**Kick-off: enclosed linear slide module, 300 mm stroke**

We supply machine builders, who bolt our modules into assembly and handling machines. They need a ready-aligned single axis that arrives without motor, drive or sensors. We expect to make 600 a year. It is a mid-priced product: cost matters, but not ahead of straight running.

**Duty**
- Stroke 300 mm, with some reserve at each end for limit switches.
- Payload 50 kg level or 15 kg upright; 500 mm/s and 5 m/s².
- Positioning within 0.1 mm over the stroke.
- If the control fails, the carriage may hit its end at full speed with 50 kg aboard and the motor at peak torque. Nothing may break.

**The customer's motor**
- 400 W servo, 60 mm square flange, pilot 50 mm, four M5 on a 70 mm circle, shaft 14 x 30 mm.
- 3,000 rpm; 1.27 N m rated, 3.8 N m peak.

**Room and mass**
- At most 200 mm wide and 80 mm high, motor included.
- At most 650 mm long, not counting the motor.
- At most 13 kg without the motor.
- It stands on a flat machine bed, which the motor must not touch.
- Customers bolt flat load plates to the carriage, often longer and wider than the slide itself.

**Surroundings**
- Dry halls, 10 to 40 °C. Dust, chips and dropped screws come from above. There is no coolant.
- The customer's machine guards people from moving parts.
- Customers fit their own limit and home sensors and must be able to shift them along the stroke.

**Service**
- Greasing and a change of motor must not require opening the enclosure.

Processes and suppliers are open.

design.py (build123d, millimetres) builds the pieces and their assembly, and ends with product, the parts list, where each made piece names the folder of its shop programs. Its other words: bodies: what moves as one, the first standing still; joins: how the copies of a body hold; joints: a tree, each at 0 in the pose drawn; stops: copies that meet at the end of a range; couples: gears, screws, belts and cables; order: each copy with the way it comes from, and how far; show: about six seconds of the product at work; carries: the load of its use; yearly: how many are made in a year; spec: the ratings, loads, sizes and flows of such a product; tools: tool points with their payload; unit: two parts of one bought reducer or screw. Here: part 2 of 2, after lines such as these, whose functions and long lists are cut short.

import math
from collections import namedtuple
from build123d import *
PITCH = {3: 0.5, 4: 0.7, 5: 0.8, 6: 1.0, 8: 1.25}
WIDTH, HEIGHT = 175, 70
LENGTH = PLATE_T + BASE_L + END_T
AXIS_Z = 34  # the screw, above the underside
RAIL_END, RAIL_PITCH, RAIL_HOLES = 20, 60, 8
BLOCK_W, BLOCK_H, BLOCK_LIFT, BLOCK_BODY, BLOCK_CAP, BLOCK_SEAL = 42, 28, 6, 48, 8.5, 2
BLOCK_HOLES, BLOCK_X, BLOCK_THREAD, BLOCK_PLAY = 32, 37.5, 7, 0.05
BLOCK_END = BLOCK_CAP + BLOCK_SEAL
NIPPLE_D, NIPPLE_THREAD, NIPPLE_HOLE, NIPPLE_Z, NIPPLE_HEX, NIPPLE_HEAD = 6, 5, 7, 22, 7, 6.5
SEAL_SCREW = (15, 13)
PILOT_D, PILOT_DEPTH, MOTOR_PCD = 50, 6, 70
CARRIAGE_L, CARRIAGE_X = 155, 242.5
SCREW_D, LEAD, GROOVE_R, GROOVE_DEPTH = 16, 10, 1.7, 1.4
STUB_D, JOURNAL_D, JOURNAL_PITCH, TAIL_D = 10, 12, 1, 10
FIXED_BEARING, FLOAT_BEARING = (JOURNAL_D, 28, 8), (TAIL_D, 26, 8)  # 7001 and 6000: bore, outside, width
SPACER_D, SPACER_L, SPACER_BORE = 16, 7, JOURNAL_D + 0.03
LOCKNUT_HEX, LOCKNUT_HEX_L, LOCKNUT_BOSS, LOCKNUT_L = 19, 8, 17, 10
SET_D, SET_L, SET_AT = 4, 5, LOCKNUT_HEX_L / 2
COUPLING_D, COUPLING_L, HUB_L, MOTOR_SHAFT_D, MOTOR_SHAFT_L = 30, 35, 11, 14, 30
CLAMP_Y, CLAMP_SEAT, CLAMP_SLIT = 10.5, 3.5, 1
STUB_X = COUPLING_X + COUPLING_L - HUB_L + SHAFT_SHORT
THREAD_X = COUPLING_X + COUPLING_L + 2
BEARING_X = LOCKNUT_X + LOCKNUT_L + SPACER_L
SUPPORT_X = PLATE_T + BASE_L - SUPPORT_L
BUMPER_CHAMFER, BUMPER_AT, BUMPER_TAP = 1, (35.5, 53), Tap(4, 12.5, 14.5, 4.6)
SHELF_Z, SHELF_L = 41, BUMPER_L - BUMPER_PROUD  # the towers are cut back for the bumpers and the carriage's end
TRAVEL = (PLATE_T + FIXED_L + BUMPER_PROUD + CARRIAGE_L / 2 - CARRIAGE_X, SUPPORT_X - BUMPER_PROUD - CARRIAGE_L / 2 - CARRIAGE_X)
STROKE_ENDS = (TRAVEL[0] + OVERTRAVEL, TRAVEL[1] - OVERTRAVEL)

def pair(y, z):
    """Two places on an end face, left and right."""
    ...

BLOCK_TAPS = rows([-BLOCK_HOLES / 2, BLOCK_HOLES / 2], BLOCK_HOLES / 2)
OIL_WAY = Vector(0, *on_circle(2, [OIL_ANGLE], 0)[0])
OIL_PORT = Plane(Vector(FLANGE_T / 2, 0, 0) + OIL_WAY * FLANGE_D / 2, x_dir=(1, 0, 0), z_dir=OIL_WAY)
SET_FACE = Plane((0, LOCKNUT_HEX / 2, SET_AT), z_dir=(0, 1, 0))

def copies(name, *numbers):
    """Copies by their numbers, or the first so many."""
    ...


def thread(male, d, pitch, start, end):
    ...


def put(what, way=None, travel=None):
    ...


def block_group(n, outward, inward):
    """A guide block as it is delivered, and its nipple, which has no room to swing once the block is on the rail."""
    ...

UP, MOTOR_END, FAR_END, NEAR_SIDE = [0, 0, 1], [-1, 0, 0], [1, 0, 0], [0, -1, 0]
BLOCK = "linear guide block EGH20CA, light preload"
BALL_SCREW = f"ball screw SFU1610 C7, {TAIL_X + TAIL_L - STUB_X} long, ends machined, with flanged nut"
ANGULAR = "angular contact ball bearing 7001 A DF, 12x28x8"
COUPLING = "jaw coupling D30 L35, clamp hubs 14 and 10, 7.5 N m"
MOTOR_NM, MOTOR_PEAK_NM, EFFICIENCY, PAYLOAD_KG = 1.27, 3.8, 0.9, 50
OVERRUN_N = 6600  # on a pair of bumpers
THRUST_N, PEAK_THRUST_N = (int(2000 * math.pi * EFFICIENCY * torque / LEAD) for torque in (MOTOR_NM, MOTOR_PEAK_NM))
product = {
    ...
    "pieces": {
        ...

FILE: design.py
        "Guide block": {"bought": BLOCK, "material": "bearing steel 100Cr6", "finish": "steel", "grams": 220,
                        "threads": [thread(False, 5, PITCH[5], (x, y, BLOCK_H), (x, y, BLOCK_H - BLOCK_THREAD)) for x, y in BLOCK_TAPS]
                        + [thread(False, 3, PITCH[3], (s * BLOCK_BODY / 2, y, z), (s * (BLOCK_BODY / 2 - BLOCK_THREAD), y, z)) for s in (1, -1) for y, z in pair(*SEAL_SCREW)]},
        "Block end cap": {"bought": BLOCK, "material": "acetal (POM)", "finish": "#1d4a35 plastic", "grams": 10,
                          "threads": [thread(False, NIPPLE_D, 0.75, (BLOCK_END, 0, NIPPLE_Z), (BLOCK_END - NIPPLE_HOLE, 0, NIPPLE_Z))]},
        "Grease nipple": {"bought": "grease nipple M6x0.75, 67.5 degrees, long neck", "material": "steel", "finish": "zinc steel", "grams": 6,
                          "threads": [thread(True, NIPPLE_D, 0.75, (0, 0, 0), (0, 0, -NIPPLE_THREAD))]},
        "Elbow nipple": {"bought": "grease nipple M6x1, 90 degrees", "material": "steel", "finish": "zinc steel", "grams": 5,
                         "threads": [thread(True, NIPPLE_D, 1, (0, 0, 0), (0, 0, -NIPPLE_THREAD))]},
        "Ball screw": {"bought": BALL_SCREW, "material": "hardened shaft steel", "finish": "steel", "grams": 720,
                       "threads": [thread(True, JOURNAL_D, JOURNAL_PITCH, (0, 0, THREAD_X - STUB_X), (0, 0, BEARING_X - SPACER_L + 3 - STUB_X))]},
        "Ball nut": {"bought": BALL_SCREW, "material": "case-hardening steel 16MnCr5", "finish": "steel", "grams": 250,
                     "threads": [thread(False, NIPPLE_D, 1, OIL_PORT.origin, OIL_PORT.origin - OIL_WAY * NIPPLE_HOLE)]},
        "Fixed bearing inner ring": {"bought": ANGULAR, "material": "bearing steel 100Cr6", "finish": "steel", "grams": 7},
        "Fixed bearing outer ring": {"bought": ANGULAR, "material": "bearing steel 100Cr6", "finish": "steel", "grams": 14},
        "Far bearing inner ring": {"bought": "BEARING 6000"},  # sealed and greased for life, 6000-2RS
        "Far bearing outer ring": {"bought": "BEARING 6000"},
        "Locknut": {"bought": "bearing locknut M12x1, hexagon 19, tapped for a set screw", "material": "steel C45", "finish": "blackened steel", "grams": 14,
                    "threads": [thread(False, JOURNAL_D, JOURNAL_PITCH, (0, 0, 0), (0, 0, LOCKNUT_L)),
                                thread(False, SET_D, PITCH[SET_D], SET_FACE.origin, (0, JOURNAL_D / 2, SET_AT))]},
        "Circlip": {"bought": "circlip DIN 471 10x1", "material": "spring steel", "finish": "blackened steel", "grams": 0.4},
        "Shaft seal": {"bought": "shaft seal G 16x24x3 NBR", "material": "rubber NBR", "finish": "black rubber", "grams": 1.5},
        "Coupling motor hub": {"bought": COUPLING, "material": "aluminium 6061-T6", "finish": "aluminium", "grams": 21,
                               "threads": [thread(False, 3, PITCH[3], (HUB_L / 2, CLAMP_Y, -CLAMP_SLIT / 2), (HUB_L / 2, CLAMP_Y, -CLAMP_Y))]},
        "Coupling screw hub": {"bought": COUPLING, "material": "aluminium 6061-T6", "finish": "aluminium", "grams": 23,
                               "threads": [thread(False, 3, PITCH[3], (-HUB_L / 2, CLAMP_Y, -CLAMP_SLIT / 2), (-HUB_L / 2, CLAMP_Y, -CLAMP_Y))]},
        "Coupling spider": {"bought": COUPLING, "material": "TPU", "finish": "red plastic", "grams": 5},
        "Bumper sleeve": {"bought": "steel spacer sleeve 6x4.3x4", "material": "steel", "finish": "zinc steel", "grams": 0.4},
        # The set screw and the seat, support, block, holder, flange, cap and bumper screws go in with removable threadlocker.
        "Set screw": {"bought": "set screw M4x5 with brass tip", "material": "steel", "finish": "blackened steel", "grams": 0.4,
                      "threads": [thread(True, SET_D, PITCH[SET_D], (0, 0, 0), (0, 0, -SET_L))]},
        "Clamp screw": {"bought": "ISO4762 M3x12"},
        "Rail screw": {"bought": "ISO4762 M5x16"},
        "Seat screw": {"bought": "ISO4762 M6x16"},
        "Support screw": {"bought": "ISO4762 M8x20"},
        "Block screw": {"bought": "ISO4762 M5x10"},
        "Holder screw": {"bought": "ISO7380 M5x12"},
        "Flange screw": {"bought": "ISO4762 M5x20"},
        "Cap screw": {"bought": "ISO4762 M3x12"},
        "Bumper screw": {"bought": "ISO7380 M4x12"},
        "Seal screw": {"bought": "ISO7380 M3x16"},
        "Corner screw": {"bought": "ISO4762 M4x20", "finish": "zinc steel"},
        "Plate screw": {"bought": "ISO4762 M4x16"},
        "End screw": {"bought": "ISO7380 M4x12"},
        "Seat pin": {"bought": "ISO2338 5x12"},
        "Holder pin": {"bought": "ISO2338 5x12"},
        "Plate pin": {"bought": "ISO2338 5x12"},
        "Cover pin": {"bought": "locating pin 4 m6 x 16, taper nose", "material": "steel", "finish": "steel", "grams": 1.3},
        "End pin": {"bought": "ISO2338 4x12"},
    },
    "bodies": {
        "frame": ["Base-1"],
        "carriage": ["Carriage-1", "Nut holder-1", "Ball nut-1", "Elbow nipple-1", *copies("Guide block", 4), *copies("Block end cap", 8), *copies("Grease nipple", 4),
                     *copies("Seal screw", 16), *copies("Block screw", 16), *copies("Holder screw", 4), *copies("Flange screw", 6), *copies("Holder pin", 2)],
        "screw": ["Ball screw-1", *copies("Fixed bearing inner ring", 2), "Far bearing inner ring-1", "Circlip-1", *copies("Spacer", 2), "Locknut-1", "Set screw-1",
                  "Coupling motor hub-1", "Coupling spider-1", "Coupling screw hub-1", *copies("Clamp screw", 2)],
    },
    "joins": [
        *[[pin, "Base-1", "press"] for pin in copies("Seat pin", 4)],
        *[[pin, "Carriage-1", "press"] for pin in copies("Holder pin", 2)],
        *[[pin, "Fixed seat-1", "press"] for pin in copies("Plate pin", 2)],
        *[[pin, "Motor plate-1", "press"] for pin in copies("Cover pin", 2)],
        *[[pin, "Support seat-1", "press"] for pin in copies("End pin", 2)],
        ["Shaft seal-1", "Fixed seat-1", "press"],
        ["Shaft seal-2", "Bearing cap-1", "press"],
        ["Far bearing inner ring-1", "Ball screw-1", "press"],
        ["Circlip-1", "Ball screw-1", "snap"],
        ["Coupling screw hub-1", "Ball screw-1", "clamp"],
    ],
    "joints": [
        {"name": "Stroke", "type": "slide", "on": "frame", "moves": "carriage", "at": [CARRIAGE_X, 0, AXIS_Z], "axis": FAR_END, "range": list(TRAVEL)},  # bumper to bumper: the stroke and both reserves
        {"name": "spindle", "type": "hinge", "on": "frame", "moves": "screw", "at": [BEARING_X + FIXED_BEARING[2], 0, AXIS_Z], "axis": FAR_END},
    ],
    "stops": [
        {"joint": "stroke", "at": TRAVEL[0], "between": ["Carriage-1", "Bumper-1"]},
        {"joint": "stroke", "at": TRAVEL[1], "between": ["Carriage-1", "Bumper-3"]},
    ],
    "couples": [{"follows": "spindle", "drive": "stroke", "ratio": -360 / LEAD, "between": ["Ball screw-1", "Ball nut-1"], "unit": True}],
    # No supply, drives or cables: the motor, its brake and encoder, and the limit sensors are the user's.
    "tools": [{"on": "Carriage-1", "at": [CARRIAGE_X, 0, HEIGHT], "payload_kg": PAYLOAD_KG}],
    "carries": [{"on": ["Carriage-1"], "newtons": round(9.81 * PAYLOAD_KG)}],
    "order": [
        put("Base-1"),
        # Each rail is clamped against its shoulder while its screws are tightened; the shoulders are milled in one set-up, parallel within 0.015.
        put("Rail-1", UP, 40),
        put(copies("Rail screw", RAIL_HOLES), UP, 40),
        put("Rail-2", UP, 40),
        put(copies("Rail screw", *range(RAIL_HOLES + 1, 2 * RAIL_HOLES + 1)), UP, 40),
        *[block_group(n, *ways) for numbers, ways in (((1, 4), (MOTOR_END, FAR_END)), ((2, 3), (FAR_END, MOTOR_END))) for n in numbers],
        put("@block 1", FAR_END, 400),
        put("@block 4", FAR_END, 400),
        put("@block 2", FAR_END, 320),
        put("@block 3", FAR_END, 320),
        put(copies("Seat pin", 4), UP, 40),  # after the blocks: the far pins stand in their way onto the rails
        {"group": "cap", "steps": [put("Bearing cap-1"), put("Shaft seal-2", MOTOR_END, 10)]},
        {"group": "fixed end", "steps": [
            put("Fixed seat-1"),
            put(copies("Plate pin", 2), MOTOR_END, 15),
            put("Shaft seal-1", FAR_END, 30),
            put(["Fixed bearing outer ring-1", "Fixed bearing inner ring-1"], FAR_END, 30),
            put(["Fixed bearing outer ring-2", "Fixed bearing inner ring-2"], FAR_END, 30),
            put("@cap", FAR_END, 15),
            put(copies("Cap screw", 6), FAR_END, 20),
            put(copies("Bumper", 2), FAR_END, 50),
            put(copies("Bumper sleeve", 2), FAR_END, 55),
            put(copies("Bumper screw", 2), FAR_END, 60),
        ]},
        {"group": "far end", "steps": [
            put("Support seat-1"),
            put(copies("End pin", 2), FAR_END, 15),
            put(copies("Bumper", 3, 4), MOTOR_END, 20),
            put(copies("Bumper sleeve", 3, 4), MOTOR_END, 25),
            put(copies("Bumper screw", 3, 4), MOTOR_END, 30),
        ]},
        {"group": "coupling", "steps": [
            put(["Coupling screw hub-1", "Coupling spider-1", "Coupling motor hub-1"]),
            put("Clamp screw-1", NEAR_SIDE, 20),  # the user tightens it on the motor's shaft, through the near slot
        ]},
        {"group": "drive", "steps": [
            put(["Ball screw-1", "Ball nut-1"]),
            put("Elbow nipple-1", list(OIL_WAY), 15),  # before the holder, which is in the way of its swing
            put("Nut holder-1", MOTOR_END, 240),
            put(copies("Flange screw", 6), FAR_END, 30),  # only snug, so that the nut can still shift in the holder's bore
            put("Spacer-2", MOTOR_END, 70),
            put("@fixed end", MOTOR_END, 80),
            put("Spacer-1", MOTOR_END, 70),
            put("Locknut-1", MOTOR_END, 70),  # by a deep socket, against a hex key in the screw's far end
            put("Set screw-1", UP, 30),  # the screw is turned until the nut's hole stands in the window
            put("@coupling", MOTOR_END, 60),
            put("Clamp screw-2", UP, 40),
            put(["Far bearing inner ring-1", "Far bearing outer ring-1"], FAR_END, 20),
            put("Circlip-1", FAR_END, 10),
            put("@far end", FAR_END, 50),
        ]},
        put("@drive", UP, 60),
        put(copies("Seat screw", 4), UP, 60),
        put(copies("Support screw", 2), UP, 60),
        {"group": "table", "steps": [put("Carriage-1"), put(copies("Holder pin", 2), UP, 15)]},
        put("@table", UP, 40),
        put(copies("Block screw", 16), UP, 40),  # the far blocks first, against their shoulder
        put(copies("Holder screw", 4), UP, 30),  # with the carriage at the motor end, where the screw sets the holder sideways in its slots
        # There the screw also sets the nut's height, and the flange screws are tightened for good with a long bit through the carriage's tunnel.
        {"group": "motor face", "steps": [put("Motor plate-1"), put(copies("Cover pin", 2), FAR_END, 15)]},
        put("@motor face", MOTOR_END, 20),
        put(copies("Plate screw", 4), MOTOR_END, 30),
        put(copies("Corner screw", 4), MOTOR_END, 30),
        {"put": ["Cover-1"], "path": [[12, 0, 0], [0, 0, 30]]},
        # Greasing and a change of motor leave the cover on. For repairs it slides out under the load, together with the end plate.
        put("End plate-1", FAR_END, 20),
        put(copies("End screw", 6), FAR_END, 20),
    ],
    "show": [
        {"move": {"stroke": STROKE_ENDS[0]}, "seconds": 1},
        {"move": {"stroke": STROKE_ENDS[1]}, "seconds": 2},
        {"move": {"stroke": 100}, "seconds": 1},
        {"move": {"stroke": STROKE_ENDS[0]}, "seconds": 1.2},
        {"move": {"stroke": 0}, "seconds": 0.8},
    ],
    "spec": {
        "size": [LENGTH, WIDTH, HEIGHT],
        "grams": 11250,
        "mates": [["Motor plate-1", f"PCD {MOTOR_PCD}"], ["Carriage-1", "M6"]],
        "loads": [{"joint": "stroke", "newtons": PEAK_THRUST_N}, {"joint": "spindle", "newton_metres": MOTOR_PEAK_NM},
                  {"on": "Support seat-1", "newtons": OVERRUN_N, "way": FAR_END, "at": [SUPPORT_X + SHELF_L, 0, BUMPER_AT[1]]}],
        "work": [{"drive": "spindle", "by": "motor", "out": "stroke", "travel": TRAVEL[1] - TRAVEL[0], "newtons": THRUST_N, "rated": 1000 * MOTOR_NM}],
    },
}
